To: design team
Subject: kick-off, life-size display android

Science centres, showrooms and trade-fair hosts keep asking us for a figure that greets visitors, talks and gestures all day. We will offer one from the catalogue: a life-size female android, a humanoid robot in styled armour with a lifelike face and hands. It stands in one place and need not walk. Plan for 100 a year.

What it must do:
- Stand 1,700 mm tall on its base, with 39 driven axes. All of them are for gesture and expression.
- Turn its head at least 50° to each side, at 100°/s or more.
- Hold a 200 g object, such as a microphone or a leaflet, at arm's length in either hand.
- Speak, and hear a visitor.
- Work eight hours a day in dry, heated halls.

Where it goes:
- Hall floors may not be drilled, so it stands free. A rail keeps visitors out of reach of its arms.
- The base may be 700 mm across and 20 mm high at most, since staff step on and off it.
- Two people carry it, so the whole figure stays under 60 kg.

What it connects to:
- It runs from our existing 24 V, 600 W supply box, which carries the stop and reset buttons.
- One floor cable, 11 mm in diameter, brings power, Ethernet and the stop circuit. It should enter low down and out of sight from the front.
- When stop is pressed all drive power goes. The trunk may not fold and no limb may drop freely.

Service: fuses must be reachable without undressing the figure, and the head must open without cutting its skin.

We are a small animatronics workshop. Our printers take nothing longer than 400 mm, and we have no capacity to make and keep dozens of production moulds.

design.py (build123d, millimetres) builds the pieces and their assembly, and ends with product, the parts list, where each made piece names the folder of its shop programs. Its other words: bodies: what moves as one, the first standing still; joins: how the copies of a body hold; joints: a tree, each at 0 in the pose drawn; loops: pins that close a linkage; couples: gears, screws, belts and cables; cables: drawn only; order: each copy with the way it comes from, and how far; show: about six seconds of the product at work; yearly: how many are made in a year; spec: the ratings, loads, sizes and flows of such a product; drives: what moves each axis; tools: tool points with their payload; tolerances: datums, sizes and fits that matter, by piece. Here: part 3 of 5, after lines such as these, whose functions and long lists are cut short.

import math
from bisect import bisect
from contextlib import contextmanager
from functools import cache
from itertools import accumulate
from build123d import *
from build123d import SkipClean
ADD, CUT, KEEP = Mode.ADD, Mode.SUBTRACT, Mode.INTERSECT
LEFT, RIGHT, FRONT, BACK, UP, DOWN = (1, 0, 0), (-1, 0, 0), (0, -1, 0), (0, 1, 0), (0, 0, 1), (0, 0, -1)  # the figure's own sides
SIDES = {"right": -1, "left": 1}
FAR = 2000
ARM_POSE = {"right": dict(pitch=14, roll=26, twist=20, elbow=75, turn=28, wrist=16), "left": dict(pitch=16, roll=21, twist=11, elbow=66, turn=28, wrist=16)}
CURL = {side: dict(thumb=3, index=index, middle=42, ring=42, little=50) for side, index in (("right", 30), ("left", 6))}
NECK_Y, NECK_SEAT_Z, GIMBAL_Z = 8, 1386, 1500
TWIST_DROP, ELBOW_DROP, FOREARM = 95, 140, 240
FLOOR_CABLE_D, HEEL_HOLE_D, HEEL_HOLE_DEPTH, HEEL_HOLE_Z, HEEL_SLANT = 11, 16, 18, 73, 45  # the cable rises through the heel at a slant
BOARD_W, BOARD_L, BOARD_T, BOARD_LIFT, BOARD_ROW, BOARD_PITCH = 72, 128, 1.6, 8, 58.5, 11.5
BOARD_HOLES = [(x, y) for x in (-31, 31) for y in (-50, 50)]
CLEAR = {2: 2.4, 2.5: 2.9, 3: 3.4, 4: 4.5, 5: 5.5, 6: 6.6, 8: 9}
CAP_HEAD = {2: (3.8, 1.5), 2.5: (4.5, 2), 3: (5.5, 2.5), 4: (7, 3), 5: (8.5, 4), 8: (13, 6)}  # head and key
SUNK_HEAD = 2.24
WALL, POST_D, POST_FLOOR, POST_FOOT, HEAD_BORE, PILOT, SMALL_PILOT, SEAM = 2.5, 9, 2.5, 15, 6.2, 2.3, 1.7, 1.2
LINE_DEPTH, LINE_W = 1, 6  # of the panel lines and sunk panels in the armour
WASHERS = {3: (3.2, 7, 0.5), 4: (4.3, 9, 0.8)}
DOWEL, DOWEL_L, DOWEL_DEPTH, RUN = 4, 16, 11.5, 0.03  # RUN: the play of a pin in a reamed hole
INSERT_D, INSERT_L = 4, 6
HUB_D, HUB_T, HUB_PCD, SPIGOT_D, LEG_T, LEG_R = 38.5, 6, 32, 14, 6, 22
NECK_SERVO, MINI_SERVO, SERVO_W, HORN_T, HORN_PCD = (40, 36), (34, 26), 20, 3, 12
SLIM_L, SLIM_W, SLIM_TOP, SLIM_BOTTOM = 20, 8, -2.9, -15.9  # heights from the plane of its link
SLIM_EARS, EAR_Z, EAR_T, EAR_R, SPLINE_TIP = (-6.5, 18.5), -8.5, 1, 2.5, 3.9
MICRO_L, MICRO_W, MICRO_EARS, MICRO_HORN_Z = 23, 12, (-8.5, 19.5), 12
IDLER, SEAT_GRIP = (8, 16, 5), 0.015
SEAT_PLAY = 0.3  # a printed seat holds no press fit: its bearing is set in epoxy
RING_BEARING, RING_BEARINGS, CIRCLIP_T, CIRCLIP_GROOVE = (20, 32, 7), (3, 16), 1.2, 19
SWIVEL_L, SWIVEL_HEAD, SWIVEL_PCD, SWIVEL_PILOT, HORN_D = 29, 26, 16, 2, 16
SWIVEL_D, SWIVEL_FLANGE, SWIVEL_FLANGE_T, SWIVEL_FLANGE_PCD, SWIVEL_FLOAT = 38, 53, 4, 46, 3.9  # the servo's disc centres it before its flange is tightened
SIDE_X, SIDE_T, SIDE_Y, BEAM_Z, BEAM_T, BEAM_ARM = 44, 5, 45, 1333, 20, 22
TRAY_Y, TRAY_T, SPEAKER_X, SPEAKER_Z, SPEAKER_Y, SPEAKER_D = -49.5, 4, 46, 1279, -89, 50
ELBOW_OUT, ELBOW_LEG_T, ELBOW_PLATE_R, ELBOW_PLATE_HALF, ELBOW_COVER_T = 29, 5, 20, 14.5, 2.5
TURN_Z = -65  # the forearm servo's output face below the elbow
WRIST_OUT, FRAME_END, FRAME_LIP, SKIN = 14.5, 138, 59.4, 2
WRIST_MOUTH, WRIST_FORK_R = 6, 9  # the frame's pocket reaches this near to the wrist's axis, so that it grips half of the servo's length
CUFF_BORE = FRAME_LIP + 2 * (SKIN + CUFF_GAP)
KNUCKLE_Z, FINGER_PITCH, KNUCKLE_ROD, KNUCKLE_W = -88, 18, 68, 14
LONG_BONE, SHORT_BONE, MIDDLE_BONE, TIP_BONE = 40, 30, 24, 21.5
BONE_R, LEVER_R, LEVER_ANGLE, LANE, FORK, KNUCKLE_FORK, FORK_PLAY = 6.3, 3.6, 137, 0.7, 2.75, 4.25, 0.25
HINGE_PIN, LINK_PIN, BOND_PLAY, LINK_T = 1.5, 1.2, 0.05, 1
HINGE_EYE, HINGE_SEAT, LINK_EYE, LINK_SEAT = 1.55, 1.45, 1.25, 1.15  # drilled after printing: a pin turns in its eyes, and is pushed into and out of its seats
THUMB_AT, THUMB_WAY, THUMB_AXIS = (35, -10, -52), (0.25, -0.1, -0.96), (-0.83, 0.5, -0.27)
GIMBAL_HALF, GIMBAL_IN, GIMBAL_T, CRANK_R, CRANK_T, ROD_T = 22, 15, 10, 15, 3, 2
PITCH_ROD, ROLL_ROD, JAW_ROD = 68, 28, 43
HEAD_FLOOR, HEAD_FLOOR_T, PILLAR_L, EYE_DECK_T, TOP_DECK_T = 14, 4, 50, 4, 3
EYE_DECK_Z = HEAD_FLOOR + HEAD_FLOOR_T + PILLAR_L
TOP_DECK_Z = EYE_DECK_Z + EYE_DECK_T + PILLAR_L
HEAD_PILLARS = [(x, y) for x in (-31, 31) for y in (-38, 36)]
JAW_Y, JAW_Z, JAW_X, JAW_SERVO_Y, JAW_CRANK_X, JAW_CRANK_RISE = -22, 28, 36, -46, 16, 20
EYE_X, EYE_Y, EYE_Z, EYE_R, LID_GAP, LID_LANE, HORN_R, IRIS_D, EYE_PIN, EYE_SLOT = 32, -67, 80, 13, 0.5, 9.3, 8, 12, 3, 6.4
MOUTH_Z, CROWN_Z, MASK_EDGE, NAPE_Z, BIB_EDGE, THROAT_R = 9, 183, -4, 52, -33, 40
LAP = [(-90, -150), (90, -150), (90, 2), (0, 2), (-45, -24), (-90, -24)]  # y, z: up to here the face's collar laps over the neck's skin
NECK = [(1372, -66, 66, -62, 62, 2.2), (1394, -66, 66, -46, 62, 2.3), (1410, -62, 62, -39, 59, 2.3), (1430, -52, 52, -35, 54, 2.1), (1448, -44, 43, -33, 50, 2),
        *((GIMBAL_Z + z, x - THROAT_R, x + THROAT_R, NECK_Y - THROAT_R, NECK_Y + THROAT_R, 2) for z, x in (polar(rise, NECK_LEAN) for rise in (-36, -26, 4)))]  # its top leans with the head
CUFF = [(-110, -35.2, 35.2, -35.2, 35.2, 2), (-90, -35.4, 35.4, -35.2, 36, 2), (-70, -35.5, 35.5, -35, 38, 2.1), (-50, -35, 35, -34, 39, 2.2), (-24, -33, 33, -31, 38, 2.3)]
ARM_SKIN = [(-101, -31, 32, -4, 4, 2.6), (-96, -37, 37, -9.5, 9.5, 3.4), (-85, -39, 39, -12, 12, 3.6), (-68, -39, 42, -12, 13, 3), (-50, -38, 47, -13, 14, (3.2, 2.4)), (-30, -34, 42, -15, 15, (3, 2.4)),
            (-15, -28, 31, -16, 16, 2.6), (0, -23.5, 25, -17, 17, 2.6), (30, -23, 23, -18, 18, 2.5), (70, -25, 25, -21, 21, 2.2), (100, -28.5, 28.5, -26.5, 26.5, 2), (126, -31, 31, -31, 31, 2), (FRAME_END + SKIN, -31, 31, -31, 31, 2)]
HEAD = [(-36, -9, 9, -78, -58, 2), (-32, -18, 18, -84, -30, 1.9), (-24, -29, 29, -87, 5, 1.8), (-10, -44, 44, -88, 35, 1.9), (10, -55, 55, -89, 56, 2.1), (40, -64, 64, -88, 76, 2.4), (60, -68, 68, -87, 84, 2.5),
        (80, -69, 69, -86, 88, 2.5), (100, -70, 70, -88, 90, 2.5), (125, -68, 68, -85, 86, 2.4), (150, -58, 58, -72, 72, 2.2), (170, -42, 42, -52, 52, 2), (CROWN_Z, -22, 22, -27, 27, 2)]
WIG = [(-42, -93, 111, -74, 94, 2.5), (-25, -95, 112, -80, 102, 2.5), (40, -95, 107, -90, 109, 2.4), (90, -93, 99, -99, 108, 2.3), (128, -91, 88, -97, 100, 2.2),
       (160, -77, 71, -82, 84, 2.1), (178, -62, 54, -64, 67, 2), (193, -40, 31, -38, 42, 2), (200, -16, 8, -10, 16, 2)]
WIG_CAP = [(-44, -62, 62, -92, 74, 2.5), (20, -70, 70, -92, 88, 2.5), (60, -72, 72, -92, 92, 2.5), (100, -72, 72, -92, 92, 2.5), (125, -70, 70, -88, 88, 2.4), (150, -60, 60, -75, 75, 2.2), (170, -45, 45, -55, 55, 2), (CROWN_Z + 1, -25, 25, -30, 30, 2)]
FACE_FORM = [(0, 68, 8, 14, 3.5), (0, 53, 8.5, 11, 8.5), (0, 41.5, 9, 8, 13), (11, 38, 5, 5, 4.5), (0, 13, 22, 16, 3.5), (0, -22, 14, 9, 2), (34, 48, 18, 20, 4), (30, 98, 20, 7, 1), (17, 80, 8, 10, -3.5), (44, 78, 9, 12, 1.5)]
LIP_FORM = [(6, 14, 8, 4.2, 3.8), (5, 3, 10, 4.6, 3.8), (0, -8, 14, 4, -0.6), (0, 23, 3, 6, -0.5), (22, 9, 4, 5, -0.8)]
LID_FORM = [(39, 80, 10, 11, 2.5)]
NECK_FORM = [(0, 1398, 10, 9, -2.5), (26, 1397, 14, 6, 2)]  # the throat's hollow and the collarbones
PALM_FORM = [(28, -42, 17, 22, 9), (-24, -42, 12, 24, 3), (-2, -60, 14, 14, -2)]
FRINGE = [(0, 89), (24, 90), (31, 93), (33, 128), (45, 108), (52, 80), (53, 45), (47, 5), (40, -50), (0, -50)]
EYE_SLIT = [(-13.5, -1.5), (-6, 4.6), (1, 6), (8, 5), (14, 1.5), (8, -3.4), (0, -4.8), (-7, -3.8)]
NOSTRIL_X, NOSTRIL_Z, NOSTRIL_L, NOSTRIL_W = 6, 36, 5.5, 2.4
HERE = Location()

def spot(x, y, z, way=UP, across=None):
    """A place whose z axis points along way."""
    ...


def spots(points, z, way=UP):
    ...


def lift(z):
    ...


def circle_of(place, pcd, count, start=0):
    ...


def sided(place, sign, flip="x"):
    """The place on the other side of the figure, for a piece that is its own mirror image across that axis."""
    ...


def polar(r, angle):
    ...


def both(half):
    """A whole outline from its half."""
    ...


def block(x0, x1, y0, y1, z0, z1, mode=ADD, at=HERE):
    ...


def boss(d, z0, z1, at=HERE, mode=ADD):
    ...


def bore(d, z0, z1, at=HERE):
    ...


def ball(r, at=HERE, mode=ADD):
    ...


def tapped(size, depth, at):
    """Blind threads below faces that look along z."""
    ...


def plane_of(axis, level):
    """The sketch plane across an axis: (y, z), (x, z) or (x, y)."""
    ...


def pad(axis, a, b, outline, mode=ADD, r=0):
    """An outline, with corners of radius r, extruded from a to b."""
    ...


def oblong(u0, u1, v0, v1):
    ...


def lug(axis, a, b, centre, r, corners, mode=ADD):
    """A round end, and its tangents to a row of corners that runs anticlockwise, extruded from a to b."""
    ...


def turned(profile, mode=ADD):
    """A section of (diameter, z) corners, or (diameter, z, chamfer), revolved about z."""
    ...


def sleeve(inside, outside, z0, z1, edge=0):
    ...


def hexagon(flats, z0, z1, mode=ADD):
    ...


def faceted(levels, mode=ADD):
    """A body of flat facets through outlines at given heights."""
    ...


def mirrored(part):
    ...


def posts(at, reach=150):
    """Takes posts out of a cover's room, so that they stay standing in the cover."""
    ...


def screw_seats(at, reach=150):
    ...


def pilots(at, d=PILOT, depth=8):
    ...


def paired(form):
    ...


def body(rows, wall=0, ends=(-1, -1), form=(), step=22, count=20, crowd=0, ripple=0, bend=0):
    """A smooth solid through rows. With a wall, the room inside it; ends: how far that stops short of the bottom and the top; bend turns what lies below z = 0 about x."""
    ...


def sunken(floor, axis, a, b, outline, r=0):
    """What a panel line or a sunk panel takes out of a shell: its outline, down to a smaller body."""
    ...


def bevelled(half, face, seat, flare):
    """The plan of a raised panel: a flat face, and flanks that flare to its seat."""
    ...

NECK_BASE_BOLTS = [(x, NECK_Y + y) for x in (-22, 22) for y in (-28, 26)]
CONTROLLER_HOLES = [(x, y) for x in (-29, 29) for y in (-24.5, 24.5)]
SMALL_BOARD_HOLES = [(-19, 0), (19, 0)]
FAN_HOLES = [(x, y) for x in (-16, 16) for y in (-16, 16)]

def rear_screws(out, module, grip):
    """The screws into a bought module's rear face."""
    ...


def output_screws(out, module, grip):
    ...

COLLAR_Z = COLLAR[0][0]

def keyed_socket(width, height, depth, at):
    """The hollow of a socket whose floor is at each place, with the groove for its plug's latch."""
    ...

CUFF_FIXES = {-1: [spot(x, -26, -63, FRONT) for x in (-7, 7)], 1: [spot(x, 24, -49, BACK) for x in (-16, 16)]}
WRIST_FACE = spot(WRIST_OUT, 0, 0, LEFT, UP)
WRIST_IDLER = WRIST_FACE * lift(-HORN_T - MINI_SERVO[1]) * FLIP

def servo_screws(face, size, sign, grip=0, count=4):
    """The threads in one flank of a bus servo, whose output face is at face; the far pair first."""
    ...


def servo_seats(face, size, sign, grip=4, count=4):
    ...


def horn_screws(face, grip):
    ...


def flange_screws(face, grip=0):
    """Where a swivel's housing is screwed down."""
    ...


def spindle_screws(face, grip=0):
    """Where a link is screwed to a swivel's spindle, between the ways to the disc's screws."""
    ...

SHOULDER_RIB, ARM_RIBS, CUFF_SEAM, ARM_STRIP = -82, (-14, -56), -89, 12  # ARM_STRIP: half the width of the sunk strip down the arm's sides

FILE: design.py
def cuff_half(sign):
    gap, end = ELBOW_PLATE_HALF + 0.5, TURN_Z - 1
    with BuildPart() as room:
        add(body(CUFF, WALL))
        posts(CUFF_FIXES[sign])
    with BuildPart() as cuff, SkipClean():
        add(body(CUFF))
        add(sunken(body(CUFF, LINE_DEPTH), "z", CUFF_SEAM - SEAM, CUFF_SEAM, oblong(-50, 50, -50, 50)), mode=CUT)
        sleeve(60, 72.5, CUFF[0][0] - 0.5, CUFF[0][0] + 4, 1)  # the rim over the skin's edge
        for x in (-34, 34):  # the ribbed knuckle at each elbow plate's end
            boss(8, -8, 8, spot(x, 0, end - 4.5, BACK))
            boss(5, -8, 8, spot(x, 0, end - 9.5, BACK))
        if sign > 0:  # the spur under the elbow
            faceted([(-43, bevelled(4, 38, 34, 10)), (-26, bevelled(7, 41.5, 34, 9)), (-10, bevelled(3, 40, 37, 4))])
        add(room.part, mode=CUT)
        bore(CUFF_BORE, CUFF[0][0] - 1, FRAME_END + SKIN + 3 - FOREARM)
        block(-50, 50, sign * 0.3, -sign * 50, -120, 0, CUT)
        pad("x", -50, 50, [(-50, -64), (-20, -40), (-gap, -40), (-gap, end), (gap, end), (gap, -30), (25, -20), (-50, -20)], CUT)
        if sign > 0:
            bore(13, 20, 50, spot(0, 0, -52, BACK))  # a bus plug passes
        screw_seats(CUFF_FIXES[sign])
    return cuff.part


def make_cuff_front():
    return cuff_half(-1)


def make_cuff_back():
    return cuff_half(1)


# ---------------------------------------------------------------- hand, drawn for the left with the palm to -y; a bone lies along x and curls toward y

ANCHOR, LEVER = Pos(*polar(LEVER_R, LEVER_ANGLE)), Pos(*polar(LEVER_R, -LEVER_ANGLE))
LINKS = {bone: math.hypot(bone, 2 * ANCHOR.position.Y) for bone in (LONG_BONE, SHORT_BONE, MIDDLE_BONE)}
KNUCKLE_BACK, INNER_KNUCKLES = LINKS[MIDDLE_BONE] - SLIM_L + 3.9, (FINGER_PITCH + KNUCKLE_W) / 2
THUMB = Plane(THUMB_AT, THUMB_WAY, Vector(THUMB_WAY).cross(Vector(THUMB_AXIS)).cross(Vector(THUMB_WAY))).location


def knuckle(k):
    return spot(FINGER_PITCH * (1.5 - k), 0, KNUCKLE_Z, RIGHT, DOWN)


# Each digit's knuckle, its bones before the tip, its push link, the side on which its servo lies, and the way the servo's case points
DIGITS = {
    "middle": (knuckle(1), (LONG_BONE, MIDDLE_BONE), MIDDLE_BONE, 1, 1),
    "ring": (knuckle(2), (LONG_BONE, MIDDLE_BONE), LONG_BONE, -1, -1),
    "index": (knuckle(0), (LONG_BONE, MIDDLE_BONE), MIDDLE_BONE, 1, 1),
    "little": (knuckle(3), (SHORT_BONE, MIDDLE_BONE), MIDDLE_BONE, -1, 1),
    "thumb": (THUMB, (LONG_BONE,), MIDDLE_BONE, 1, 1),
}


def digit_servo(digit):
    at, _, push, side, way = DIGITS[digit]
    return at * spot(-LINKS[push], 0, 0, (0, 0, -side), (way, 0, 0))


def bone_places(digit, curl):
    """Each bone of a digit, from its knuckle."""
    places = [Rot(0, 0, curl)]
    for length in DIGITS[digit][1]:
        x, y = polar(LEVER_R, LEVER_ANGLE - curl)
        span = math.hypot(x - length, y)  # the crossed link sets the next joint's angle
        curl = math.degrees(math.atan2(y, x - length) + math.acos((LEVER_R**2 + span**2 - LINKS[length] ** 2) / (2 * LEVER_R * span))) + LEVER_ANGLE - 360
        places.append(places[-1] * Pos(length, 0) * Rot(0, 0, curl))
    return places

def outer_fork(at, half, reach):
    """The slot for the next bone, with the seats of its hinge pin and of its link's anchor pin."""
    block(-5.8, 8, -8, 8, -half - FORK_PLAY, half + FORK_PLAY, CUT, at)
    bore(HINGE_SEAT, -reach, reach, at)
    bore(LINK_SEAT, -reach, reach, at * ANCHOR)


def inner_fork(reach, half):
    """A bone's root: two cheeks round the hinge pin with the lever that its link pushes."""
    lever = LEVER.position
    pad("z", -half, half, [(0, 1.8), (8, 1.8), (8, -4.4), (lever.X, lever.Y - 1.5), (lever.X - 1.1, lever.Y + 0.9), (-1.4, 1.1)])
    boss(4.6, -half, half)
    boss(3.6, -half, half, LEVER)
    pad("z", -LANE, LANE, [(-7, -7), (5, -7), (9, -4.2), (reach, -4.2), (reach, 4.2), (9, 4.2), (5, 7), (-7, 7)], CUT)
    bore(HINGE_EYE, -half, half)
    bore(LINK_SEAT, -half, half, LEVER)


def finger_bone(length, root_r, end_r, fork):
    with BuildPart() as bone:
        with BuildSketch():
            with BuildLine():
                side = Polyline((length + end_r, 0), (BONE_R + 0.4, 0), (BONE_R + 0.4, root_r), (length - 6, root_r), (length, end_r))
                RadiusArc(side @ 1, side @ 0, end_r)
            make_face()
        revolve(axis=Axis.X)
        inner_fork(length, fork)
        outer_fork(Pos(length, 0), FORK, root_r)
    return bone.part


def make_long_finger_bone():
    return finger_bone(LONG_BONE, BONE_R + 0.85, BONE_R - 0.5, KNUCKLE_FORK)


def make_short_finger_bone():
    return finger_bone(SHORT_BONE, BONE_R + 0.85, BONE_R - 0.5, KNUCKLE_FORK)


def make_middle_finger_bone():
    return finger_bone(MIDDLE_BONE, BONE_R - 0.5, BONE_R - 0.5, FORK)


def make_fingertip_bone():
    with BuildPart() as bone:
        with BuildSketch():
            with BuildLine():
                side = Polyline((TIP_BONE - 0.5, 0), (BONE_R + 0.4, 0), (BONE_R + 0.4, 5.3), (TIP_BONE - 5, 4.2))
                RadiusArc(side @ 1, side @ 0, 4.6)
            make_face()
        revolve(axis=Axis.X)
        inner_fork(9.5, FORK)
    return bone.part


def flat_link(length, eye, waist, hole, t):
    with BuildPart() as link:
        with BuildSketch():
            with Locations((length / 2, 0)):
                Rectangle(length, waist)
            with Locations((0, 0), (length, 0)):
                Circle(eye / 2)
                Circle(hole / 2, mode=CUT)
        extrude(amount=t / 2, both=True)
    return link.part


def make_long_link():
    return flat_link(LINKS[LONG_BONE], 3.1, 1.8, LINK_EYE, LINK_T)


def make_medium_link():
    return flat_link(LINKS[SHORT_BONE], 3.1, 1.8, LINK_EYE, LINK_T)


def make_short_link():
    return flat_link(LINKS[MIDDLE_BONE], 3.1, 1.8, LINK_EYE, LINK_T)


def make_knuckle_rod():
    with BuildPart() as rod:
        boss(HINGE_PIN, -KNUCKLE_ROD / 2, KNUCKLE_ROD / 2)
    return rod.part


def make_anchor_rod():
    with BuildPart() as rod:
        boss(LINK_PIN, -KNUCKLE_ROD / 2, KNUCKLE_ROD / 2)
    return rod.part


@cache
def knuckle_lug():
    with BuildPart() as bar:
        lug("z", -KNUCKLE_W / 2, KNUCKLE_W / 2, (0, 0), BONE_R, [(-KNUCKLE_BACK, BONE_R - 0.5), (-KNUCKLE_BACK, 0.5 - BONE_R)])
        chamfer([e for e in bar.edges().filter_by(Plane.XY) if e.center().X > 1 - KNUCKLE_BACK], 1.2)
    return bar.part


def make_knuckle_block():
    """The two inner knuckles are printed apart, so that a drill reaches their seats, and are bonded to the palm with the rods through all four."""
    inner = [knuckle(1), knuckle(2)]
    with BuildPart() as knuckles:
        pad("x", -INNER_KNUCKLES, INNER_KNUCKLES, [(y, KNUCKLE_Z + z) for y, z in ((-4, 6), (9, 6), (9, 26), (7, 26), (7, KNUCKLE_BACK), (-4, KNUCKLE_BACK))])
        add([at * knuckle_lug() for at in inner])
        for at in inner:
            outer_fork(at, KNUCKLE_FORK, KNUCKLE_W / 2)
        block(-KNUCKLE_BACK, 0, -5.6, 30, -LANE, LANE, CUT, inner)
    return knuckles.part


@cache
def make_left_palm():
    idler = WRIST_IDLER.position.X - 0.25
    with BuildPart() as palm:
        pad("y", -4, 7, [(18, -13), (27, -32), (33, -58), (33, KNUCKLE_Z + 6), (-33, KNUCKLE_Z + 6), (-31, -52), (-27, -32), (-18, -13)])
        for x0, x1 in ((WRIST_OUT, WRIST_OUT + 3), (idler - 2, idler)):  # the wrist fork
            lug("x", x0, x1, (0, 0), WRIST_FORK_R, [(-7, -19), (7, -19)])
        block(idler - 2, WRIST_OUT + 3, -7, 7, -21, -13)
        block(idler, WRIST_OUT, -9, 9, -15.5, 0, CUT)
        block(-30, -5.8, -7, 2, -4, 17.5, at=THUMB)
        block(-INNER_KNUCKLES - 0.2, INNER_KNUCKLES + 0.2, -4, 7, KNUCKLE_Z, KNUCKLE_Z + KNUCKLE_BACK, CUT)
        add([at * knuckle_lug() for at in (knuckle(0), knuckle(3), THUMB)])
        for digit, (at, _, push, side, way) in DIGITS.items():
            x = -LINKS[push]
            outer_fork(at, KNUCKLE_FORK, KNUCKLE_W / 2 + 1)
            block(x - way * 4.1, x + way * (SLIM_L - 3.9), -SLIM_W / 2, 30, -side * (SLIM_TOP + 0.1), -side * (SLIM_BOTTOM - 0.1), CUT, at)
            block(x - 5.5, x + 5.5, -5.8, 30, -side * 2.2, side * 2.9, CUT, at)
            block(x, 0, -5.6, 30, -LANE, LANE, CUT, at)
        bore(CLEAR[2], -4, 1, horn_screws(WRIST_FACE, 3))
        bore(ROD_EYE, 0, 5, WRIST_IDLER)
    return palm.part


def make_right_palm():
    return mirrored(make_left_palm())


# Forearm, hand and fingers are one seamless glove, moulded with the hand at rest and rolled on over the bones
STALL_R, STALL_WALL, STALL_START = (8.3, 8.2, 7.6, 6.3), 1.6, 2  # radii at the root, the two joints and the tip
NAIL_D, NAIL_L = 11, 10.5
FLESH_X, FLESH_Z = 34.5, -61  # behind the thumb the hand's edge is solid, so that the mould draws past its core
GLOVE_MOUTH = 55  # its hem hooks over the frame's end


def digit_place(side, digit):
    """A digit's first bone, in the forearm's frame."""
    return Rot(ARM_POSE[side]["wrist"], 0, 0) * DIGITS[digit][0] * Rot(0, 0, CURL[side][digit])


def thumb_ball(side, wall):
    """The ball of the thumb, round its knuckle."""
    with BuildPart() as swelling:
        with BuildSketch():
            with BuildLine():
                rim = Spline((-24 + wall, 6 - wall), (-8, 11 - wall), (17, STALL_R[0] - 1 - wall))
                Polyline(rim @ 1, ((rim @ 1).X, 0), ((rim @ 0).X, 0), rim @ 0)
            make_face()
        revolve(axis=Axis.X)
    return digit_place(side, "thumb") * Rot(90, 0, 0) * swelling.part


def stall_body(side, digit, wall=0):
    """A finger's outside, or with a wall its inside, through round sections along its bones."""
    curl, lengths = CURL[side][digit], (*DIGITS[digit][1], TIP_BONE + STALL_WALL - STALL_R[3])
    bones = [Rot(0, 0, -curl) * bone for bone in bone_places(digit, curl)]
    radii, rings = (*STALL_R[:len(bones)], STALL_R[3]), []
    bends = [0, *((a.inverse() * b).orientation.Z for a, b in zip(bones, bones[1:])), 0]
    for k, (bone, length) in enumerate(zip(bones, lengths)):
        start = 0 if k else STALL_START
        count = round((length - start) / 4)
        for x in (start + (length - start) * i / count for i in range(count)):
            lean = bends[k + 1] * max(1 - (length - x) / 10, 0) - bends[k] * max(1 - x / 10, 0)
            rings.append((bone * Pos(x, 0) * Rot(0, 0, lean / 2), radii[k] + (radii[k + 1] - radii[k]) * x / length - wall))
    for angle in (0, 28, 52, 74):  # the round tip
        size, x = polar(STALL_R[3] - wall, angle)
        rings.append((bones[-1] * Pos(lengths[-1] + x, 0), size))
    girths = [[(at * Pos(0, *polar(size, 45 * k))).position for k in range(9)] for at, size in rings]
    return Solid.make_loft([Wire([Edge.make_three_point_arc(*ring[k:k + 3]) for k in range(0, 8, 2)]) for ring in girths])


@cache
def glove_body(side, inside=False):
    wall, stall_wall = (SKIN, STALL_WALL) if inside else (0, 0)
    with BuildPart() as arm, SkipClean():
        add(body(ARM_SKIN, wall, (SKIN, SKIN), PALM_FORM, step=8, count=24, bend=ARM_POSE[side]["wrist"]))
        if inside:
            block(FLESH_X, 60, -20, 20, -110, FLESH_Z, CUT, Rot(ARM_POSE[side]["wrist"], 0, 0))
        add(thumb_ball(side, wall))
        for digit, curl in CURL[side].items():
            add(digit_place(side, digit) * stall_body(side, digit, stall_wall))
            if not inside:  # the nail
                tip = digit_place(side, digit) * Rot(0, 0, -curl) * bone_places(digit, curl)[-1]
                boss(NAIL_D, 0, NAIL_L, tip * Pos(9, -1.8) * Rot(0, 0, 4) * spot(0, 0, 0, LEFT))
        if inside:
            boss(GLOVE_MOUTH, FRAME_END - 1, FRAME_END + SKIN + 1)
    return arm.part


def glove(side):
    with BuildPart() as skin, SkipClean():
        add(glove_body(side))
        add(glove_body(side, True), mode=CUT)
    return skin.part


def make_left_hand_skin():
    return glove("left")


def make_right_hand_skin():
    return mirrored(glove("right"))


# ---------------------------------------------------------------- neck

NECK_FACE = spot(0, NECK_Y, NECK_SEAT_Z, UP, FRONT)
POST_FACE, POST_GRIP, POST_WEB = lift(NECK_SEAT_Z - GIMBAL_Z) * Rot(0, 0, 45), 3, 8
ROD_EYE = 4 + RUN
NOD_FACE = spot(GIMBAL_HALF - CRANK_T, 0, -PITCH_ROD, LEFT, UP)
NOD_PIN = spot(GIMBAL_HALF, CRANK_R, 0, LEFT)
LEAN_FACE = spot(0, GIMBAL_HALF - CRANK_T, ROLL_ROD, BACK, LEFT)
LEAN_PIN = spot(-CRANK_R, GIMBAL_HALF, 0, BACK)
LEAN_PIVOTS = [spot(0, sign * GIMBAL_HALF, 0, (0, sign, 0)) for sign in (-1, 1)]
HEM_Z, HEM_W, HEM_SQUEEZE, NECK_CLAMP_T, NECK_CLAMP_PCD = COLLAR_Z + 7, 6, 0.5, 5, 66  # a ring clamps the skin's inner hem on the neck base
NECK_CLAMP_FIXES = circle_of(Pos(0, NECK_Y, HEM_Z), NECK_CLAMP_PCD, 4)


@cache
def neck_body(wall=0):
    return body(NECK, wall, form=paired(NECK_FORM), step=7, count=24, crowd=0.4)


def make_neck_base():
    half, foot, seat, top, centre = SERVO_W / 2, BEAM_Z + BEAM_T / 2, NECK_SEAT_Z + RING_BEARINGS[0], HEM_Z, Pos(0, NECK_Y)
    with BuildPart() as base:
        add(neck_body(SKIN - 0.6))  # the seat that the neck's skin is stretched over
        block(-80, 80, -80, 80, COLLAR_Z + 1, top, KEEP)
        block(-27, 27, -34, 32, foot, foot + LEG_T, at=centre)
        pad("x", -half - 4, half + 4, [(NECK_Y + y, z) for y, z in ((-34, foot), (20, foot), (20, seat - 24), (35, seat - 8), (35, COLLAR_Z + 2), (-34, COLLAR_Z + 2))])
        boss(SWIVEL_FLANGE, seat - 8, seat, centre)
        bore(SWIVEL_FLANGE + 4, seat, top, centre)
        block(-half - 0.2, half, -60, half + 0.5, NECK_SEAT_Z - HORN_T - NECK_SERVO[1] - 0.5, seat, CUT, centre)
        bore(RING_BEARING[1] - 3, NECK_SEAT_Z - HORN_T, seat, centre)  # room for the spindle and its circlip
        bore(INSERT_D, -8, 0, flange_screws(NECK_FACE))
        bore(CLEAR[4], foot, foot + LEG_T, spots(NECK_BASE_BOLTS, 0))
        bore(15, COLLAR_Z, top, spots(NECK_BASE_BOLTS, 0))  # ways for the driver and the head's cables
        servo_seats(NECK_FACE, NECK_SERVO, 1)
        pilots(NECK_CLAMP_FIXES)
    return base.part


def make_neck_clamp():
    """Its inner land bears on the base, so that its screws tighten without crushing the hem."""
    with BuildPart() as ring:
        add(neck_body(SKIN + 1))
        block(-80, 80, -80, 80, HEM_Z + SKIN - HEM_SQUEEZE, HEM_Z + 2 * NECK_CLAMP_T, KEEP)
        add(neck_body(SKIN + HEM_W + 1.5))
        block(-80, 80, -80, 80, HEM_Z, HEM_Z + NECK_CLAMP_T, KEEP)
        bore(SWIVEL_FLANGE + 4, 0, NECK_CLAMP_T, Pos(0, NECK_Y, HEM_Z))
        bore(9, 0, NECK_CLAMP_T, Pos(*NECK_BASE_BOLTS[0], HEM_Z))  # way for the head's cable
        screw_seats(NECK_CLAMP_FIXES, NECK_CLAMP_T)
    return ring.part


def make_neck_post():
    """A closed frame round the pitch servo, which slides in from the side."""
    foot, half, fixes = POST_FACE.position.Z + SWIVEL_L - SWIVEL_PILOT, SERVO_W / 2, spindle_screws(POST_FACE, POST_GRIP)
    floor = -PITCH_ROD - half - 0.3
    with BuildPart() as post:
        pad("x", -GIMBAL_IN + 0.3, GIMBAL_IN - 0.3, both([(half + POST_WEB, foot), (half + POST_WEB, -28), (6, -14), (6, 0)]))
        pad("x", -GIMBAL_IN, GIMBAL_IN, oblong(-half, half + 0.5, floor, floor + NECK_SERVO[0] + 0.8), CUT, r=2.5)
        boss(SWIVEL_HEAD + 5, foot, floor)
        bore(SWIVEL_HEAD + 0.2, foot, foot + SWIVEL_PILOT)
        boss(12, -GIMBAL_IN + 0.3, GIMBAL_IN - 0.3, spot(0, 0, 0, LEFT))
        bore(5 + RUN, -20, 20, spot(0, 0, 0, LEFT))
        bore(CLEAR[3], -POST_GRIP, 110, fixes)  # and the key's way from above
        bore(WASHERS[3][1] + 0.5, 0, 10, fixes)
        servo_seats(NOD_FACE, NECK_SERVO, 1)
    return post.part


def make_neck_gimbal():
    with BuildPart() as gimbal:
        pad("z", -GIMBAL_T / 2, GIMBAL_T / 2, oblong(-GIMBAL_HALF, GIMBAL_HALF, -GIMBAL_HALF, GIMBAL_HALF), r=3)
        pad("z", -GIMBAL_T, GIMBAL_T, oblong(-GIMBAL_IN, GIMBAL_IN, -13, 13), CUT, r=3.5)
        bore(5 - SEAT_GRIP, -GIMBAL_HALF, GIMBAL_HALF, spot(0, 0, 0, LEFT))
        tapped(3, 5, [NOD_PIN, LEAN_PIN, *LEAN_PIVOTS])
    return gimbal.part


def make_servo_crank():
    with BuildPart() as crank:
        lug("z", 0, CRANK_T, (0, 0), 9, [(CRANK_R, -4), (CRANK_R, 4)])
        boss(8, 0, CRANK_T, Pos(CRANK_R, 0))
        bore(CLEAR[2], -CRANK_T, 0, horn_screws(HERE, CRANK_T))
        bore(3, 0, CRANK_T, Pos(CRANK_R, 0))
    return crank.part


def make_pitch_rod():
    return flat_link(PITCH_ROD, 8, 5, ROD_EYE, ROD_T)


def make_roll_rod():
    return flat_link(ROLL_ROD, 8, 5, ROD_EYE, ROD_T)


def make_mouth_rod():
    return flat_link(JAW_ROD, 8, 5, ROD_EYE, ROD_T)


def make_neck_skin():
    """Clamped at its foot and bonded into the face's collar, it stretches and twists with the head."""
    with BuildPart() as room:
        add(neck_body(SKIN))
        block(-90, 90, -90, 90, HEM_Z, HEM_Z + SKIN, CUT)
    with BuildPart() as skin:
        add(neck_body())
        add(room.part, mode=CUT)
        add(neck_body(SKIN + HEM_W), mode=CUT)
        pad("x", -90, 90, [(NECK_Y + y, GIMBAL_Z + z) for y, z in LAP], KEEP)
        block(-90, 90, BIB_EDGE, 90, 1360, COLLAR_Z, CUT)  # only the bib goes down behind the chest shell
    return skin.part


# ---------------------------------------------------------------- head, from the gimbal's centre


def in_skin(x, y, z, turn=0, rise=0, sign=1):
    """A place in the face that looks outward: turned from the front toward its own side, and raised."""
    return Pos(sign * x, y, z) * Rot(0, 0, sign * turn) * Rot(90 - rise, 0, 0)


FLOOR_TOP = HEAD_FLOOR + HEAD_FLOOR_T
JAW_AXIS = spot(0, JAW_Y, JAW_Z, LEFT)
JAW_PIVOTS = [spot(sign * JAW_X, JAW_Y, JAW_Z, (sign, 0, 0)) for sign in (-1, 1)]
JAW_BEARING, JAW_LUG_R = (3, 8, 4), 6.5
LIP_EYELET = spot(0, -82, -8, FRONT)  # the lower lip is drawn down toward it
JAW_FACE = spot(JAW_CRANK_X, JAW_SERVO_Y, FLOOR_TOP + SERVO_W / 2, LEFT, BACK)
JAW_CRANK = JAW_FACE * Rot(0, 0, 180 - JAW_CRANK_RISE)
JAW_PIN = lift(-JAW_ROD) * JAW_CRANK * Pos(CRANK_R, 0, CRANK_T)
EYE_AXIS = spot(0, EYE_Y, EYE_Z, LEFT, UP)
EYES = {side: Pos(sign * EYE_X, EYE_Y, EYE_Z) for side, sign in SIDES.items()}
EYE_SERVO = spot(0, 0, 8, UP, BACK)
LID_BACK = 25  # the open lid's lever leans back by half its stroke
TILT_SERVO = spot(0, EYE_Y + LINKS[LONG_BONE], EYE_Z, LEFT, BACK)
TILT_LIFT = 9  # lifted so far, it comes out sideways from under the right lid's servo
LID_RISE = 32  # the lid servos lie up and behind the eyes
LID_SERVO = Pos(0, *polar(LINKS[LONG_BONE], LID_RISE)) * spot(LID_LANE, EYE_Y, EYE_Z, RIGHT, BACK)
LID_LEVER = (0, *polar(1, 90 + LID_RISE - LID_BACK))
HEAD_BOARD = spot(0, 22, EYE_DECK_Z + EYE_DECK_T + 4)
DECK_TOP = TOP_DECK_Z + TOP_DECK_T
SKULL_FIXES = {sign: spots([(-12, sign * 44), (12, sign * 44)], DECK_TOP) for sign in (-1, 1)}
NOSE_LAND = (26, 54, 62)  # half width and heights of the band that the bridge of the nose lies on
# The face peels off: steel keepers are cast into it, and magnets on the skull and the mandible enter the windows that leave them bare
MAGNET_D, MAGNET_T, KEEPER_D, KEEPER_T, KEEPER_PCD, KEY_HOLE, BURIED = 8, 3, 16, 1, 12, 2, 0.8  # BURIED: the silicone behind a keeper or an anchor
KEEPERS = {"Skull front": [in_skin(*at, sign) for at in ((23, -71, 140, 22, 34), (65.5, -18, 118, 85, 7), (38, -77.5, 46, 41, -6), (63, -18, 48, 87, -12)) for sign in (-1, 1)],
           "Mandible": [in_skin(0, -84.5, -19)]}
# Each cord is tied to the eye of a perforated plate that is cast into the skin
ANCHOR_L, ANCHOR_W, ANCHOR_T, ANCHOR_EYE_Z, ANCHOR_EYE_R, ANCHOR_EYE_W = 14, 5, 1, -2, 1.6, 1.6
CORD_ANCHORS = {**{f"{side} {name}": in_skin(*at, sign) for name, at in (("brow", (29, -81.5, 102, 21, 8)), ("mouth corner", (28, -78, 12.5, 36, -11))) for side, sign in SIDES.items()},
                "upper lip": in_skin(0, -89.5, 15), "lower lip": in_skin(0, -88.5, 1.5) * Rot(0, 0, 180)}
# Each skin pull's servo on the top deck, and the x and z of the eyelet that its cord leaves
PULLS = {
    "right brow": (spot(-22, -26, DECK_TOP, UP, BACK), -30, 122), "left brow": (spot(22, -26, DECK_TOP, UP, BACK), 30, 122),
    "right mouth corner": (spot(-22, 12, DECK_TOP, UP, BACK), -27, 30), "left mouth corner": (spot(22, 12, DECK_TOP, UP, BACK), 27, 30),
    "upper lip": (spot(0, -26, DECK_TOP, UP, BACK), 0, 29), "lower lip": (spot(0, 12, DECK_TOP, UP, BACK), 0, LIP_EYELET.position.Z),
}
SHEATH_D, SHEATH_Y, SHEATH_Z = 1.6, -39, DECK_TOP + 16
SHEATH_STOPS = {name: spot(x, SHEATH_Y, SHEATH_Z, FRONT) for name, x in zip(PULLS, (-19, 27, -28, 34, 5, -3))}


def make_head_base():
    with BuildPart() as base:
        pad("z", HEAD_FLOOR, FLOOR_TOP, both([(11, -80), (13, -44), (JAW_X - 0.5, -44), (JAW_X - 0.5, 42)]), r=3)
        for sign in (-1, 1):
            y0, y1 = sorted((sign * (GIMBAL_HALF + 0.25), sign * (GIMBAL_HALF + 4.75)))
            lug("y", y0, y1, (0, 0), 6, [(5.5, HEAD_FLOOR), (-5.5, HEAD_FLOOR)])
            x0, x1 = sorted((sign * (JAW_X - 5.5), sign * (JAW_X - 0.5)))
            lug("x", x0, x1, (JAW_Y, JAW_Z), JAW_LUG_R, [(JAW_Y - 8, FLOOR_TOP), (JAW_Y + 8, FLOOR_TOP)])
        bore(ROD_EYE, 0, 6, LEAN_PIVOTS)
        boss(6, -1, 0, JAW_PIVOTS)  # the jaw bearings' inner rings are screwed against these
        bore(INSERT_D, -6, 0, JAW_PIVOTS)
        block(-CRANK_R - 7, -CRANK_R + 6, GIMBAL_HALF - 3, GIMBAL_HALF + 6, HEAD_FLOOR, FLOOR_TOP, CUT)  # way for the roll rod
        bore(10, HEAD_FLOOR, FLOOR_TOP, Pos(4, 34))
        bore(CLEAR[3], HEAD_FLOOR, FLOOR_TOP, spots(HEAD_PILLARS, 0))
        bore(CLEAR[2], 0, HEAD_FLOOR_T, servo_screws(LEAN_FACE, NECK_SERVO, 1) + servo_screws(JAW_FACE, MINI_SERVO, -1))
    return base.part


@cache
def skull_body(wall):
    return body(HEAD[2:], wall, (-1, wall - SKIN - 1), step=12, count=24)


def make_mandible():
    with BuildPart() as jaw:
        boss(KEEPER_D, -MAGNET_T - 3, -BURIED - 0.2, KEEPERS["Mandible"])  # the pad behind the chin
        pad("z", -14, -2, both([(12, -82), (26, -70), (34, -52), (30, -50), (22, -67), (10, -76)]))
        pad("z", -4.5, -2, both([(12, -80), (24, -69), (11, -66), (10, -56)]))
        pad("x", -10, 10, [(-82, -13), (-81, -24), (-75, -29), (-70, -27), (-76, -13)])
        for sign in (-1, 1):
            x0, x1 = sorted((sign * JAW_X, sign * (JAW_X + 4)))
            lug("x", x0, x1, (JAW_Y, JAW_Z), JAW_LUG_R, [(-54, 4), (-54, -2), (-44, -2)])
            pad("z", -7, 1, [(sign * x, y) for x, y in ((28, -59), (31, -61), (JAW_X + 3, -52), (JAW_X + 3, -46), (31, -49))])
        boss(8, -6, 0, JAW_PIN)
        block(9, JAW_PIN.position.X, -72, JAW_PIN.position.Y, -12, -3)
        bore(MAGNET_D + SEAT_PLAY, -MAGNET_T, 0, KEEPERS["Mandible"])
        bore(SHEATH_D + 0.4, -8, 1, LIP_EYELET)
        bore(4, -5, 0, JAW_PIN)  # for a brass insert
        block(-4, 4, -6, 4, 0, 30, CUT, JAW_PIN)  # way for the pin and its key
        boss(2 * JAW_LUG_R - 1, 0, JAW_BEARING[2] + 1.2, JAW_PIVOTS)
        bore(JAW_BEARING[1] + SEAT_PLAY, 0, JAW_BEARING[2], JAW_PIVOTS)
        bore(6.5, 0, 6, JAW_PIVOTS)
    return jaw.part


def teeth(z0, z1, gum):
    """A row of eight teeth on a plate."""
    centre = Pos(0, -63)
    block(-2.3, 2.3, -21, -17.5, z0, z1, at=[centre * Rot(0, 0, 13.5 * (k - 3.5)) for k in range(8)])
    pad("z", *gum, both([(5, -82.5), (12, -79), (16, -74.5), (9, -70)]))


def make_upper_teeth():
    with BuildPart() as row:
        teeth(MOUTH_Z + 0.5, HEAD_FLOOR, (HEAD_FLOOR - 2, HEAD_FLOOR))
    return row.part


def make_lower_teeth():
    with BuildPart() as row:
        teeth(-2, MOUTH_Z - 4, (-2, 0))
        pad("z", -2, 3, oblong(-9, 9, -77, -57), r=7)  # the tongue
    return row.part


def slim_pocket(at, beside=0, below=0):
    """The room of a slim servo's case, and its way in."""
    block(-4 - SEAT_PLAY, SLIM_L - 4 + SEAT_PLAY, -SLIM_W / 2, SLIM_W / 2 + beside, SLIM_BOTTOM - SEAT_PLAY - below, SLIM_TOP + 0.2, CUT, at)


def ear_fixes(at, ears=SLIM_EARS):
    return [at * spot(x, 0, EAR_Z, DOWN) for x in ears]


def servo_tower(at, beside=0):
    """A seat on the eye deck for a slim servo that lies on its side, with a cheek for each ear."""
    y, z = at.position.Y, at.position.Z
    inner, ears, outer = ((at * lift(level)).position.X for level in (SLIM_TOP - 0.1, EAR_Z, SLIM_BOTTOM))
    for x, top in ((outer, z - SLIM_W / 2), (ears, z + EAR_R + 0.5)):
        block(inner, x, y + SLIM_EARS[0] - EAR_R, y + SLIM_EARS[1] + EAR_R, EYE_DECK_Z + 1, top)
    slim_pocket(at, beside)
    pilots(ear_fixes(at), SMALL_PILOT, 6)


def make_eye_frame():
    top, feet = EYE_DECK_Z + EYE_DECK_T, [HEAD_BOARD * p for p in spots(SMALL_BOARD_HOLES, 0)]
    with BuildPart() as frame:
        pad("z", EYE_DECK_Z, top, oblong(-36, 36, -42, 42), r=4)
        for sign in (-1, 1):
            x0, x1 = sorted((sign * EYE_SLOT / 2, sign * 15.5))
            lug("x", x0, x1, (EYE_Y, EYE_Z), 3.5, [(EYE_Y - 2, 64), (EYE_Y + 4, 60), (-36, 60), (-36, top - 1), (-42, top - 1), (-42, 65), (EYE_Y + 6, 65)])
            block(sign * (LID_LANE - EYE_SLOT / 2), sign * (LID_LANE + EYE_SLOT / 2), EYE_Y - 6, EYE_Y + 8, EYE_Z - 5, EYE_Z + 5, CUT)
            servo_tower(sided(LID_SERVO, sign, "y"))
        servo_tower(TILT_SERVO, beside=TILT_LIFT + 0.5)
        block(SLIM_EARS[0] - 3, 0, -3, 3, EAR_Z - 25, EAR_Z, CUT, TILT_SERVO)  # way for a screw and its driver
        bore(EYE_PIN - RUN, -20, 20, EYE_AXIS)
        boss(5.5, -5, 0, feet)
        pilots(feet, SMALL_PILOT, 6)
        bore(CLEAR[3], EYE_DECK_Z, top, spots(HEAD_PILLARS, 0))
        bore(12, EYE_DECK_Z, top)  # way for the leads of the servos below
    return frame.part


def make_eye_cradle():
    with BuildPart() as cradle:
        block(-EYE_X - 6, EYE_X + 6, 15, 19, -6, 3)
        lug("x", -3, 3, (0, 0), 3.5, [(16, -4), (16, 3)])
        lug("x", -3, 3, (0, HORN_R), 2.2, [(-3, 0), (3, 0)])
        for sign in (-1, 1):
            seat = Pos(sign * EYE_X, 0) * EYE_SERVO  # the servo slides up between two cheeks, and its rear ear is screwed under their bridge
            block(sign * EYE_X - 6, sign * EYE_X + 6, 10, 22, -7, 6)
            slim_pocket(seat, below=5)
            block(0, SLIM_L - 4 + SEAT_PLAY, -SLIM_W / 2, SLIM_W / 2, SLIM_TOP, 0, CUT, seat)
            block(0, 30, -SLIM_W / 2, SLIM_W / 2, SLIM_BOTTOM, EAR_Z, CUT, seat)
            pilots(ear_fixes(seat, SLIM_EARS[1:]), SMALL_PILOT)
        block(-LANE, LANE, -5, 5, 4.5, 12, CUT)
        block(-LANE, LANE, 5, 20, -1, 12, CUT)
        bore(EYE_PIN + RUN, -4, 4, spot(0, 0, 0, LEFT))
        bore(LINK_PIN + BOND_PLAY, -4, 4, spot(0, 0, HORN_R, LEFT))
    return cradle.part


IRIS_SEAT, EYE_SCREW = 10.5, EYE_SERVO * lift(2)


def make_eyeball():
    with BuildPart() as room:
        ball(EYE_R - 1.5)
        block(-20, 20, -IRIS_SEAT + 1, 20, -20, EYE_SERVO.position.Z - 2.4, KEEP)
    with BuildPart() as eye:
        ball(EYE_R)
        add(room.part, mode=CUT)
        block(-20, 20, 4, 20, -20, 20, CUT)
        block(-6.5, 6.5, -6.2, 5, -20, 0, CUT)  # it slides over its servo from the front
        bore(SPLINE_TIP + 0.1, -3, 0, EYE_SERVO)
        bore(CLEAR[2], -3, 0, EYE_SCREW)
        bore(CAP_HEAD[2][0] + 0.6, 0, 5, EYE_SCREW)
        bore(IRIS_D + 0.1, IRIS_SEAT, 20, spot(0, 0, 0, FRONT))
    return eye.part


def make_iris_lens():
    with BuildPart() as lens:
        ball(EYE_R)
        boss(IRIS_D, IRIS_SEAT, 20, spot(0, 0, 0, FRONT), KEEP)
    return lens.part


LID_R, LID_EDGE = EYE_R + LID_GAP, 27  # the open lid's edge stands so many degrees above the line of sight


def lid_sector(a, b):
    """The part of the lid's sphere between two angles above the line of sight."""
    ball(LID_R + 1, Rot(0, 90, 0))
    ball(LID_R, Rot(0, 90, 0), CUT)
    pad("x", -13.6, 12.5, [(0, 0), polar(30, 180 - a), polar(30, 180 - b)], KEEP)


@cache
def make_left_eyelid():
    x, tip = LID_LANE - EYE_X, Vector(LID_LEVER) * HORN_R
    with BuildPart() as lid:
        lid_sector(LID_EDGE, 88)
        bore(7.6, 0, 20, spot(0, 0, 0, RIGHT))
        pad("x", x + 1, -9, [polar(4.2, 98), polar(7.5, 98), polar(7.5, 130), polar(4.2, 130)])
        ball(LID_R + 0.05, Rot(0, 90, 0), CUT)
        boss(6.4, -3, 3, spot(x, 0, 0, LEFT))
        lug("x", x - 3, x + 3, (tip.Y, tip.Z), 2.2, [(-3, 0), (2.8, 0.8)])
        block(x - LANE, x + LANE, -8, 6, 4.5, 12, CUT)
        bore(EYE_PIN + RUN, -4, 20, spot(x, 0, 0, LEFT))
        bore(LINK_PIN + BOND_PLAY, -4, 4, spot(x, tip.Y, tip.Z, LEFT))
    return lid.part


def make_right_eyelid():
    return mirrored(make_left_eyelid())


def make_lash_strip():
    with BuildPart() as lashes:
        lid_sector(LID_EDGE - 10, LID_EDGE)
        block(-12, 12, -20, 20, -20, 20, KEEP)
    return lashes.part


def make_top_deck():
    with BuildPart() as deck:
        pad("z", TOP_DECK_Z, DECK_TOP, both([(18, -50), (37, -43), (37, 43), (18, 50)]), r=4)
        servos = [at for at, *_ in PULLS.values()]
        block(-6.2, MICRO_L - 5.8, -MICRO_W / 2 - 0.2, MICRO_W / 2 + 0.2, -5, 1, CUT, servos)
        bore(2, -5, 0, [at * Pos(x, 0) for at in servos for x in MICRO_EARS])
        bore(CLEAR[3], -5, 0, spots(HEAD_PILLARS, DECK_TOP))
        bore(3, -5, 0, SKULL_FIXES[-1] + SKULL_FIXES[1])
    return deck.part


def skull_half(sign, keepers=()):
    with BuildPart() as room:
        add(skull_body(SKIN + 2.8))
        posts(SKULL_FIXES[sign])
        if keepers:
            bore(KEEPER_D + 8, -MAGNET_T - 1.5, 6, keepers)
        block(-FAR, FAR, SHEATH_Y - 7, SHEATH_Y, SHEATH_Z - 4, SHEATH_Z + 4, CUT)  # the bar that the cords' sheaths bear on
    with BuildPart() as half:
        add(skull_body(SKIN + 0.8))
        boss(24, CROWN_Z - 1, CROWN_Z + 1)  # pad for the wig's tape
        add(room.part, mode=CUT)
        block(-FAR, FAR, sign * 0.2, -sign * FAR, -FAR, FAR, CUT)
        block(-FAR, FAR, -FAR, FAR, -FAR, 24, CUT)
        screw_seats(SKULL_FIXES[sign])
        if keepers:
            boss(KEEPER_D, -MAGNET_T - 3, 0, keepers)
            bore(KEEPER_D + 5, -BURIED - 0.2, 5, keepers)
            bore(MAGNET_D + SEAT_PLAY, -MAGNET_T, 0, keepers)
    return half.part


def skin_land(half, low, high):
    with BuildPart() as land:
        add(face_body(SKIN))
        block(-half, half, -120, -20, low, high, KEEP)
        add(skull_body(SKIN + 2), mode=CUT)
    return land.part


def make_skull_front():
    with BuildPart() as skull:
        add(skull_half(-1, KEEPERS["Skull front"]))
        add(skin_land(*NOSE_LAND))
        pad("y", -100, -46, oblong(-56, 56, 62, 98), CUT, r=10)  # the eyes' window
        for sign in (-1, 1):
            pad("y", -100, -46, oblong(sign * 18, sign * 40, 90, 114), CUT, r=4)  # room for a brow's anchor to rise
        bore(SHEATH_D + 0.3, 2, 8, list(SHEATH_STOPS.values()))
        bore(1.2, -1, 8, list(SHEATH_STOPS.values()))
        bore(SHEATH_D + 1, 56, 100, [spot(x, 0, z, FRONT) for _, x, z in PULLS.values()])
    return skull.part


def make_skin_keeper():
    """The silicone runs through its holes."""
    with BuildPart() as keeper:
        boss(KEEPER_D, 0, KEEPER_T)
        bore(KEY_HOLE, 0, KEEPER_T, [HERE, *circle_of(HERE, KEEPER_PCD, 6)])  # the middle one takes the mould's pin
    return keeper.part

def make_cord_anchor():
    with BuildPart() as anchor:
        with BuildSketch():
            SlotOverall(ANCHOR_L, ANCHOR_W)
            with Locations(*((sign * x, 0) for sign in (-1, 1) for x in (2.3, 4.8))):
                Circle(0.8, mode=CUT)
        extrude(amount=ANCHOR_T)
        lug("x", -ANCHOR_EYE_W / 2, ANCHOR_EYE_W / 2, (0, ANCHOR_EYE_Z), ANCHOR_EYE_R, [(ANCHOR_EYE_R, 0), (-ANCHOR_EYE_R, 0)])
        bore(1.4, -2, 2, spot(0, 0, ANCHOR_EYE_Z, LEFT))
    return anchor.part


def make_skull_back():
    return skull_half(1)


@cache
def face_body(wall=0):
    if wall:
        return body(HEAD[:-1], wall, (SKIN, -1), paired(FACE_FORM), step=5, count=44, crowd=0.65)
    return body(HEAD[:-1], form=paired(FACE_FORM + LIP_FORM + LID_FORM), step=3, count=60, crowd=0.65)


def face_outside():
    """The head as a solid, with eye slits, nostrils, parted lips and the opening for the neck."""
    with BuildPart() as face, SkipClean():
        add(face_body())
        with BuildSketch(plane_of("y", -60)):
            for sign in (-1, 1):
                points = [(sign * (EYE_X + x), EYE_Z + z) for x, z in EYE_SLIT]
                with BuildLine():
                    Spline(*points[:5])
                    Spline(*points[4:], points[0])
                make_face()
                with Locations((sign * NOSTRIL_X, NOSTRIL_Z)):
                    SlotOverall(NOSTRIL_L, NOSTRIL_W, rotation=sign * 15)
            with BuildLine():
                Spline(*[(x, MOUTH_Z + z) for x, z in ((-20, 0), (-7, 1), (0, 0.5), (7, 1), (20, 0))])
                Spline(*[(x, MOUTH_Z + z) for x, z in ((20, 0), (0, -3), (-20, 0))])
            make_face()
        extrude(amount=60, dir=FRONT, mode=CUT)
        bore(2 * THROAT_R, -60, 6)
    return face.part


def face_inside():
    """The room behind the face, for the skull and the lids."""
    keepers = sum(KEEPERS.values(), [])
    with BuildPart() as collar:
        boss(2 * (THROAT_R + SKIN), -60, 6)
        pad("x", -90, 90, LAP, KEEP)
    with BuildPart() as room, SkipClean():
        add(face_body(SKIN))
        ball(LID_R + 1.3, list(EYES.values()))
        pad("x", -60, 60, [(-100, -50), (0, -50), (0, -28), (-100, -35)], CUT)  # keeps the wall under the chin
        add(collar.part, mode=CUT)
        bore(KEEPER_D + 3, -BURIED, 6, keepers)
        with BuildSketch(*(Plane(at * lift(-BURIED)) for at in CORD_ANCHORS.values())):
            SlotOverall(ANCHOR_L + 3, ANCHOR_W + 3)
        extrude(amount=5, mode=CUT)
        boss(MAGNET_D + 0.4, -BURIED - 1, 0, keepers)
        boss(KEY_HOLE, -BURIED, KEEPER_T, keepers)
    return room.part


def face_opening():
    """The face is open behind the temples and above the nape, under the wig."""
    with BuildPart() as opening:
        pad("x", -120, 120, oblong(MASK_EDGE, 200, NAPE_Z, 300), r=20)
    return opening.part


def cast_in():
    """The pieces that lie in the face, each with its places."""
    return (make_skin_keeper(), sum(KEEPERS.values(), [])), (make_cord_anchor(), list(CORD_ANCHORS.values()))


def make_face_skin():
    with BuildPart() as skin, SkipClean():
        add(face_outside())
        add(face_inside(), mode=CUT)
        add(face_opening(), mode=CUT)
        add([place * piece for piece, places in cast_in() for place in places], mode=CUT)
    return skin.part


def make_wig():
    with BuildPart() as wig:
        add(body(WIG, step=16, count=64, ripple=0.005))
        add(body(WIG_CAP, step=16, count=24), mode=CUT)
        pad("y", -130, -20, both(FRINGE), CUT)
        pad("x", -120, 120, [(-130, -50), (-40, -50), (-42, 20), (-56, 58), (-86, 88), (-130, 88)], CUT)  # the side locks hang behind the cheeks
        pad("x", -120, 120, [(0, -50), (130, -50), (130, -20), (0, -43)], CUT)  # the hem rises to the nape
        for x in (-17, -6, 9, 19):  # partings in the fringe
            pad("y", -130, -60, [(x - 1.2, 85), (x + 1.2, 85), (0.9 * x, 116)], CUT)
    return wig.part


# ---------------------------------------------------------------- bought units and standard parts


def actuator_sockets(size):
    """The floors of its two sockets for supply and CAN, in and out."""
    return [spot(size[0] / 2 - 5, y, size[1] - 13, LEFT) for y in (-5, 5)]


def module_case(size):
    d, length, out, _, _, thread, _ = size
    with BuildPart() as case:
        turned([(0, 10.1), (out + 0.1, 10.1), (out + 0.1, 1.5), (d, 1.5, 1), (d, length * 0.45), (d - 1, length * 0.45 + 0.5), (d, length * 0.45 + 1), (d, length, 1), (0, length)])
        keyed_socket(8, 5, 6, actuator_sockets(size))
        bore(thread, -9, 0, rear_screws(HERE, size, 0))
    return case.part


def module_output(size):
    with BuildPart() as flange:
        turned([(0, -3), (IDLER[0] - 0.03, -3, 0.4), (IDLER[0] - 0.03, 0), (size[2], 0, 0.3), (size[2], 10), (0, 10)])
        bore(size[5], -9, 0, output_screws(HERE, size, 0))
    return flange.part


def servo_sockets(face, size):
    """A bus servo's two sockets, in and out, in the edge between its far end and its rear."""
    return [face * Pos(size[0] - SERVO_W / 2 - 1.5, y, 1.5 - HORN_T - size[1]) for y in (-4.2, 4.2)]


def servo_case(size):
    length, height = size
    with BuildPart() as case:
        pad("z", -HORN_T - height, -HORN_T, oblong(-SERVO_W / 2, length - SERVO_W / 2, -SERVO_W / 2, SERVO_W / 2), r=3)
        bore(HORN_D + 0.1, -HORN_T - 2.1, 0)
        block(-2, 2, -3.5, 3.5, -2, 2, CUT, servo_sockets(HERE, size))
        bore(2, -5, 0, servo_screws(HERE, size, 1) + servo_screws(HERE, size, -1))
        bore(3, -HORN_T - height, -HORN_T - height + 5)  # thread for an idler
    return case.part


def make_servo_disc():
    with BuildPart() as disc:
        boss(HORN_D, -HORN_T - 2, 0)
        bore(2, -4.6, 0, horn_screws(HERE, 0))
    return disc.part


def slim_servo(ears):
    with BuildPart() as case:
        pad("z", SLIM_BOTTOM, SLIM_TOP, oblong(-4, SLIM_L - 4, -SLIM_W / 2, SLIM_W / 2), r=1)
        bore(SPLINE_TIP + 0.1, SLIM_TOP - 3.1, SLIM_TOP)
        if ears:
            pad("z", EAR_Z - EAR_T, EAR_Z, oblong(SLIM_EARS[0] - EAR_R, SLIM_EARS[1] + EAR_R, -EAR_R, EAR_R), r=EAR_R - 0.1)
            bore(CLEAR[2], 0, EAR_T, ear_fixes(HERE))
    return case.part


def slim_output(reach):
    """A slim servo's spline, bare or with a horn."""
    with BuildPart() as horn:
        boss(SPLINE_TIP, SLIM_TOP - 3, -LANE if reach else 0)
        if reach:
            block(0, reach, -1.5, 1.5, -LANE - 1.2, -LANE)
            boss(3, -LANE - 1.2, -LANE, Pos(reach, 0))
            bore(LINK_PIN, -3, 0, Pos(reach, 0))
        else:
            bore(2, -5, 0)
    return horn.part


def make_micro_servo():
    with BuildPart() as case:
        block(-6, MICRO_L - 6, -MICRO_W / 2, MICRO_W / 2, -18, 6)
        block(MICRO_EARS[0] - 2.2, MICRO_EARS[1] + 2.2, -MICRO_W / 2, MICRO_W / 2, 0, 2.5)
        boss(11.6, 6, 10)
        bore(4.9, 6.9, 10)
        bore(2.2, 0, 3, [Pos(x, 0) for x in MICRO_EARS])
    return case.part


def make_micro_servo_horn():
    with BuildPart() as horn:
        boss(4.8, 7, MICRO_HORN_Z)
        lug("z", MICRO_HORN_Z - 1, MICRO_HORN_Z + 1, (0, 0), 3.5, [(HORN_R + 1, -1.5), (HORN_R + 1, 1.5)])
        bore(1, 0, 20, Pos(HORN_R - 0.5, 0))
    return horn.part


def make_power_board():
    with BuildPart() as board:
        block(-BOARD_W / 2, BOARD_W / 2, -BOARD_L / 2, BOARD_L / 2, 0, BOARD_T)
        bore(3.2, 0, BOARD_T, spots(BOARD_HOLES, 0))
    return board.part


def make_controller():
    with BuildPart() as board:
        pad("z", 0, BOARD_T, oblong(-33, 33, -28, 28), r=3)
        block(-14, 14, -14, 14, BOARD_T, 5)
        block(-0.6, 0.6, -14, 14, 5, 14, at=[Pos(4 * k, 0) for k in range(-3, 4)])  # heat sink
        block(-22, 22, -3.5, 3.5, BOARD_T, 9, at=[Pos(0, y) for y in (-23, 23)])  # sockets
        block(-3.5, 3.5, -16, 16, BOARD_T, 9, at=[Pos(x, 0) for x in (-28, 28)])
        bore(2.7, 0, BOARD_T, spots(CONTROLLER_HOLES, 0))
    return board.part


def small_board():
    with BuildPart() as board:
        pad("z", 0, BOARD_T, oblong(-23, 23, -12, 12), r=2)
        block(-4, 4, -4, 4, BOARD_T, 5, at=[Pos(x, 0) for x in (-7, 7)])
        block(-15, 15, -2.5, 2.5, BOARD_T, 7, at=[Pos(0, y) for y in (-9, 9)])  # sockets
        bore(2.7, 0, BOARD_T, spots(SMALL_BOARD_HOLES, 0))
    return board.part


def make_speaker():
    with BuildPart() as speaker:
        turned([(0, -18), (26, -18), (26, -9), (SPEAKER_D - 4, -2), (SPEAKER_D - 4, 0), (SPEAKER_D, 0), (SPEAKER_D, 2), (SPEAKER_D - 6, 2), (14, -3), (8, -1), (0, -0.5)])
    return speaker.part


def make_microphone():
    with BuildPart() as capsule:
        sleeve(0, 9.7, -4.5, 0, 0.3)
    return capsule.part


def make_fan():
    with BuildPart() as fan:
        pad("z", 0, 10, oblong(-20, 20, -20, 20), r=3)
        bore(38, 0, 10)
        boss(18, 0, 9)
        block(-19.5, 19.5, -1, 1, 0, 1.5, at=[HERE, Rot(0, 0, 90)])
        block(-5.5, 4.5, -4, 4, -0.4, 0.4, at=[p * Rot(35, 0, 0) for p in circle_of(lift(5.5), 26, 7)])
        bore(3.4, 0, 10, spots(FAN_HOLES, 0))
    return fan.part


PLUG_D = 28


def make_supply_plug():
    with BuildPart() as plug:
        turned([(0, 0), (FLOOR_CABLE_D + 6, 0), (20, 14), (25, 16), (25, 44), (PLUG_D, 44), (PLUG_D, 60, 1), (23, 60), (23, 52), (0, 52)])
    return plug.part


def bearing_ring(size, outer):
    inside, outside, width = size
    middle = inside + 0.33 * (outside - inside)
    with BuildPart() as ring:
        if outer:
            turned([(middle + 0.1, 0.3), (outside - 0.3 * (outside - inside), 0.3), (outside - 0.3 * (outside - inside), 0), (outside, 0, 0.3), (outside, width, 0.3),
                    (outside - 0.3 * (outside - inside), width), (outside - 0.3 * (outside - inside), width - 0.3), (middle + 0.1, width - 0.3)])
        else:
            turned([(inside, 0, 0.3), (middle, 0), (middle, width), (inside, width, 0.3)])
    return ring.part


def cap_screw(d, length):
    head, key = CAP_HEAD[d]
    with BuildPart() as screw:
        turned([(0, -length), (d, -length, 0.1 * d), (d, 0), (head, 0), (head, d, 0.08 * d), (0, d)])
        hexagon(key, 0.45 * d, d, CUT)
    return screw.part


def button_screw(d, length):
    with BuildPart() as screw:
        turned([(0, -length), (d, -length, 0.1 * d), (d, 0), (1.9 * d, 0), (1.9 * d, 0.1 * d), (1.5 * d, 0.38 * d), (0.8 * d, 0.55 * d), (0, 0.55 * d)])
        hexagon(0.6 * d, 0.2 * d, d, CUT)
    return screw.part


def sunk_screw(d, length):
    with BuildPart() as screw:
        turned([(0, -length), (d, -length, 0.1 * d), (d, -(SUNK_HEAD - 1) * d / 2), (SUNK_HEAD * d, 0), (0, 0)])
        hexagon(0.63 * d, -0.44 * d, 0, CUT)
    return screw.part


def tapping_screw(d, length):
    with BuildPart() as screw:
        turned([(0, -length), (0.2 * d, -length), (d, 0.8 * d - length), (d, 0), (1.9 * d, 0), (1.9 * d, 0.48 * d), (1.25 * d, 0.83 * d), (0, 0.83 * d)])
        block(-0.5 * d, 0.5 * d, -0.1 * d, 0.1 * d, 0.4 * d, d, CUT, [HERE, Rot(0, 0, 90)])
    return screw.part


def shoulder_screw(shoulder, thread):
    with BuildPart() as screw:
        turned([(0, -thread), (3, -thread, 0.3), (3, 0), (4, 0), (4, shoulder), (7, shoulder), (7, shoulder + 2, 0.3), (0, shoulder + 2)])
        hexagon(2, shoulder + 0.5, shoulder + 2, CUT)
    return screw.part


def make_set_screw():
    with BuildPart() as screw:
        sleeve(0, 3, -4, 0, 0.4)
        hexagon(1.5, -2, 0, CUT)
    return screw.part


def dowel(d, length):
    with BuildPart() as pin:
        sleeve(0, d, 0, length, 0.1 * d)
    return pin.part
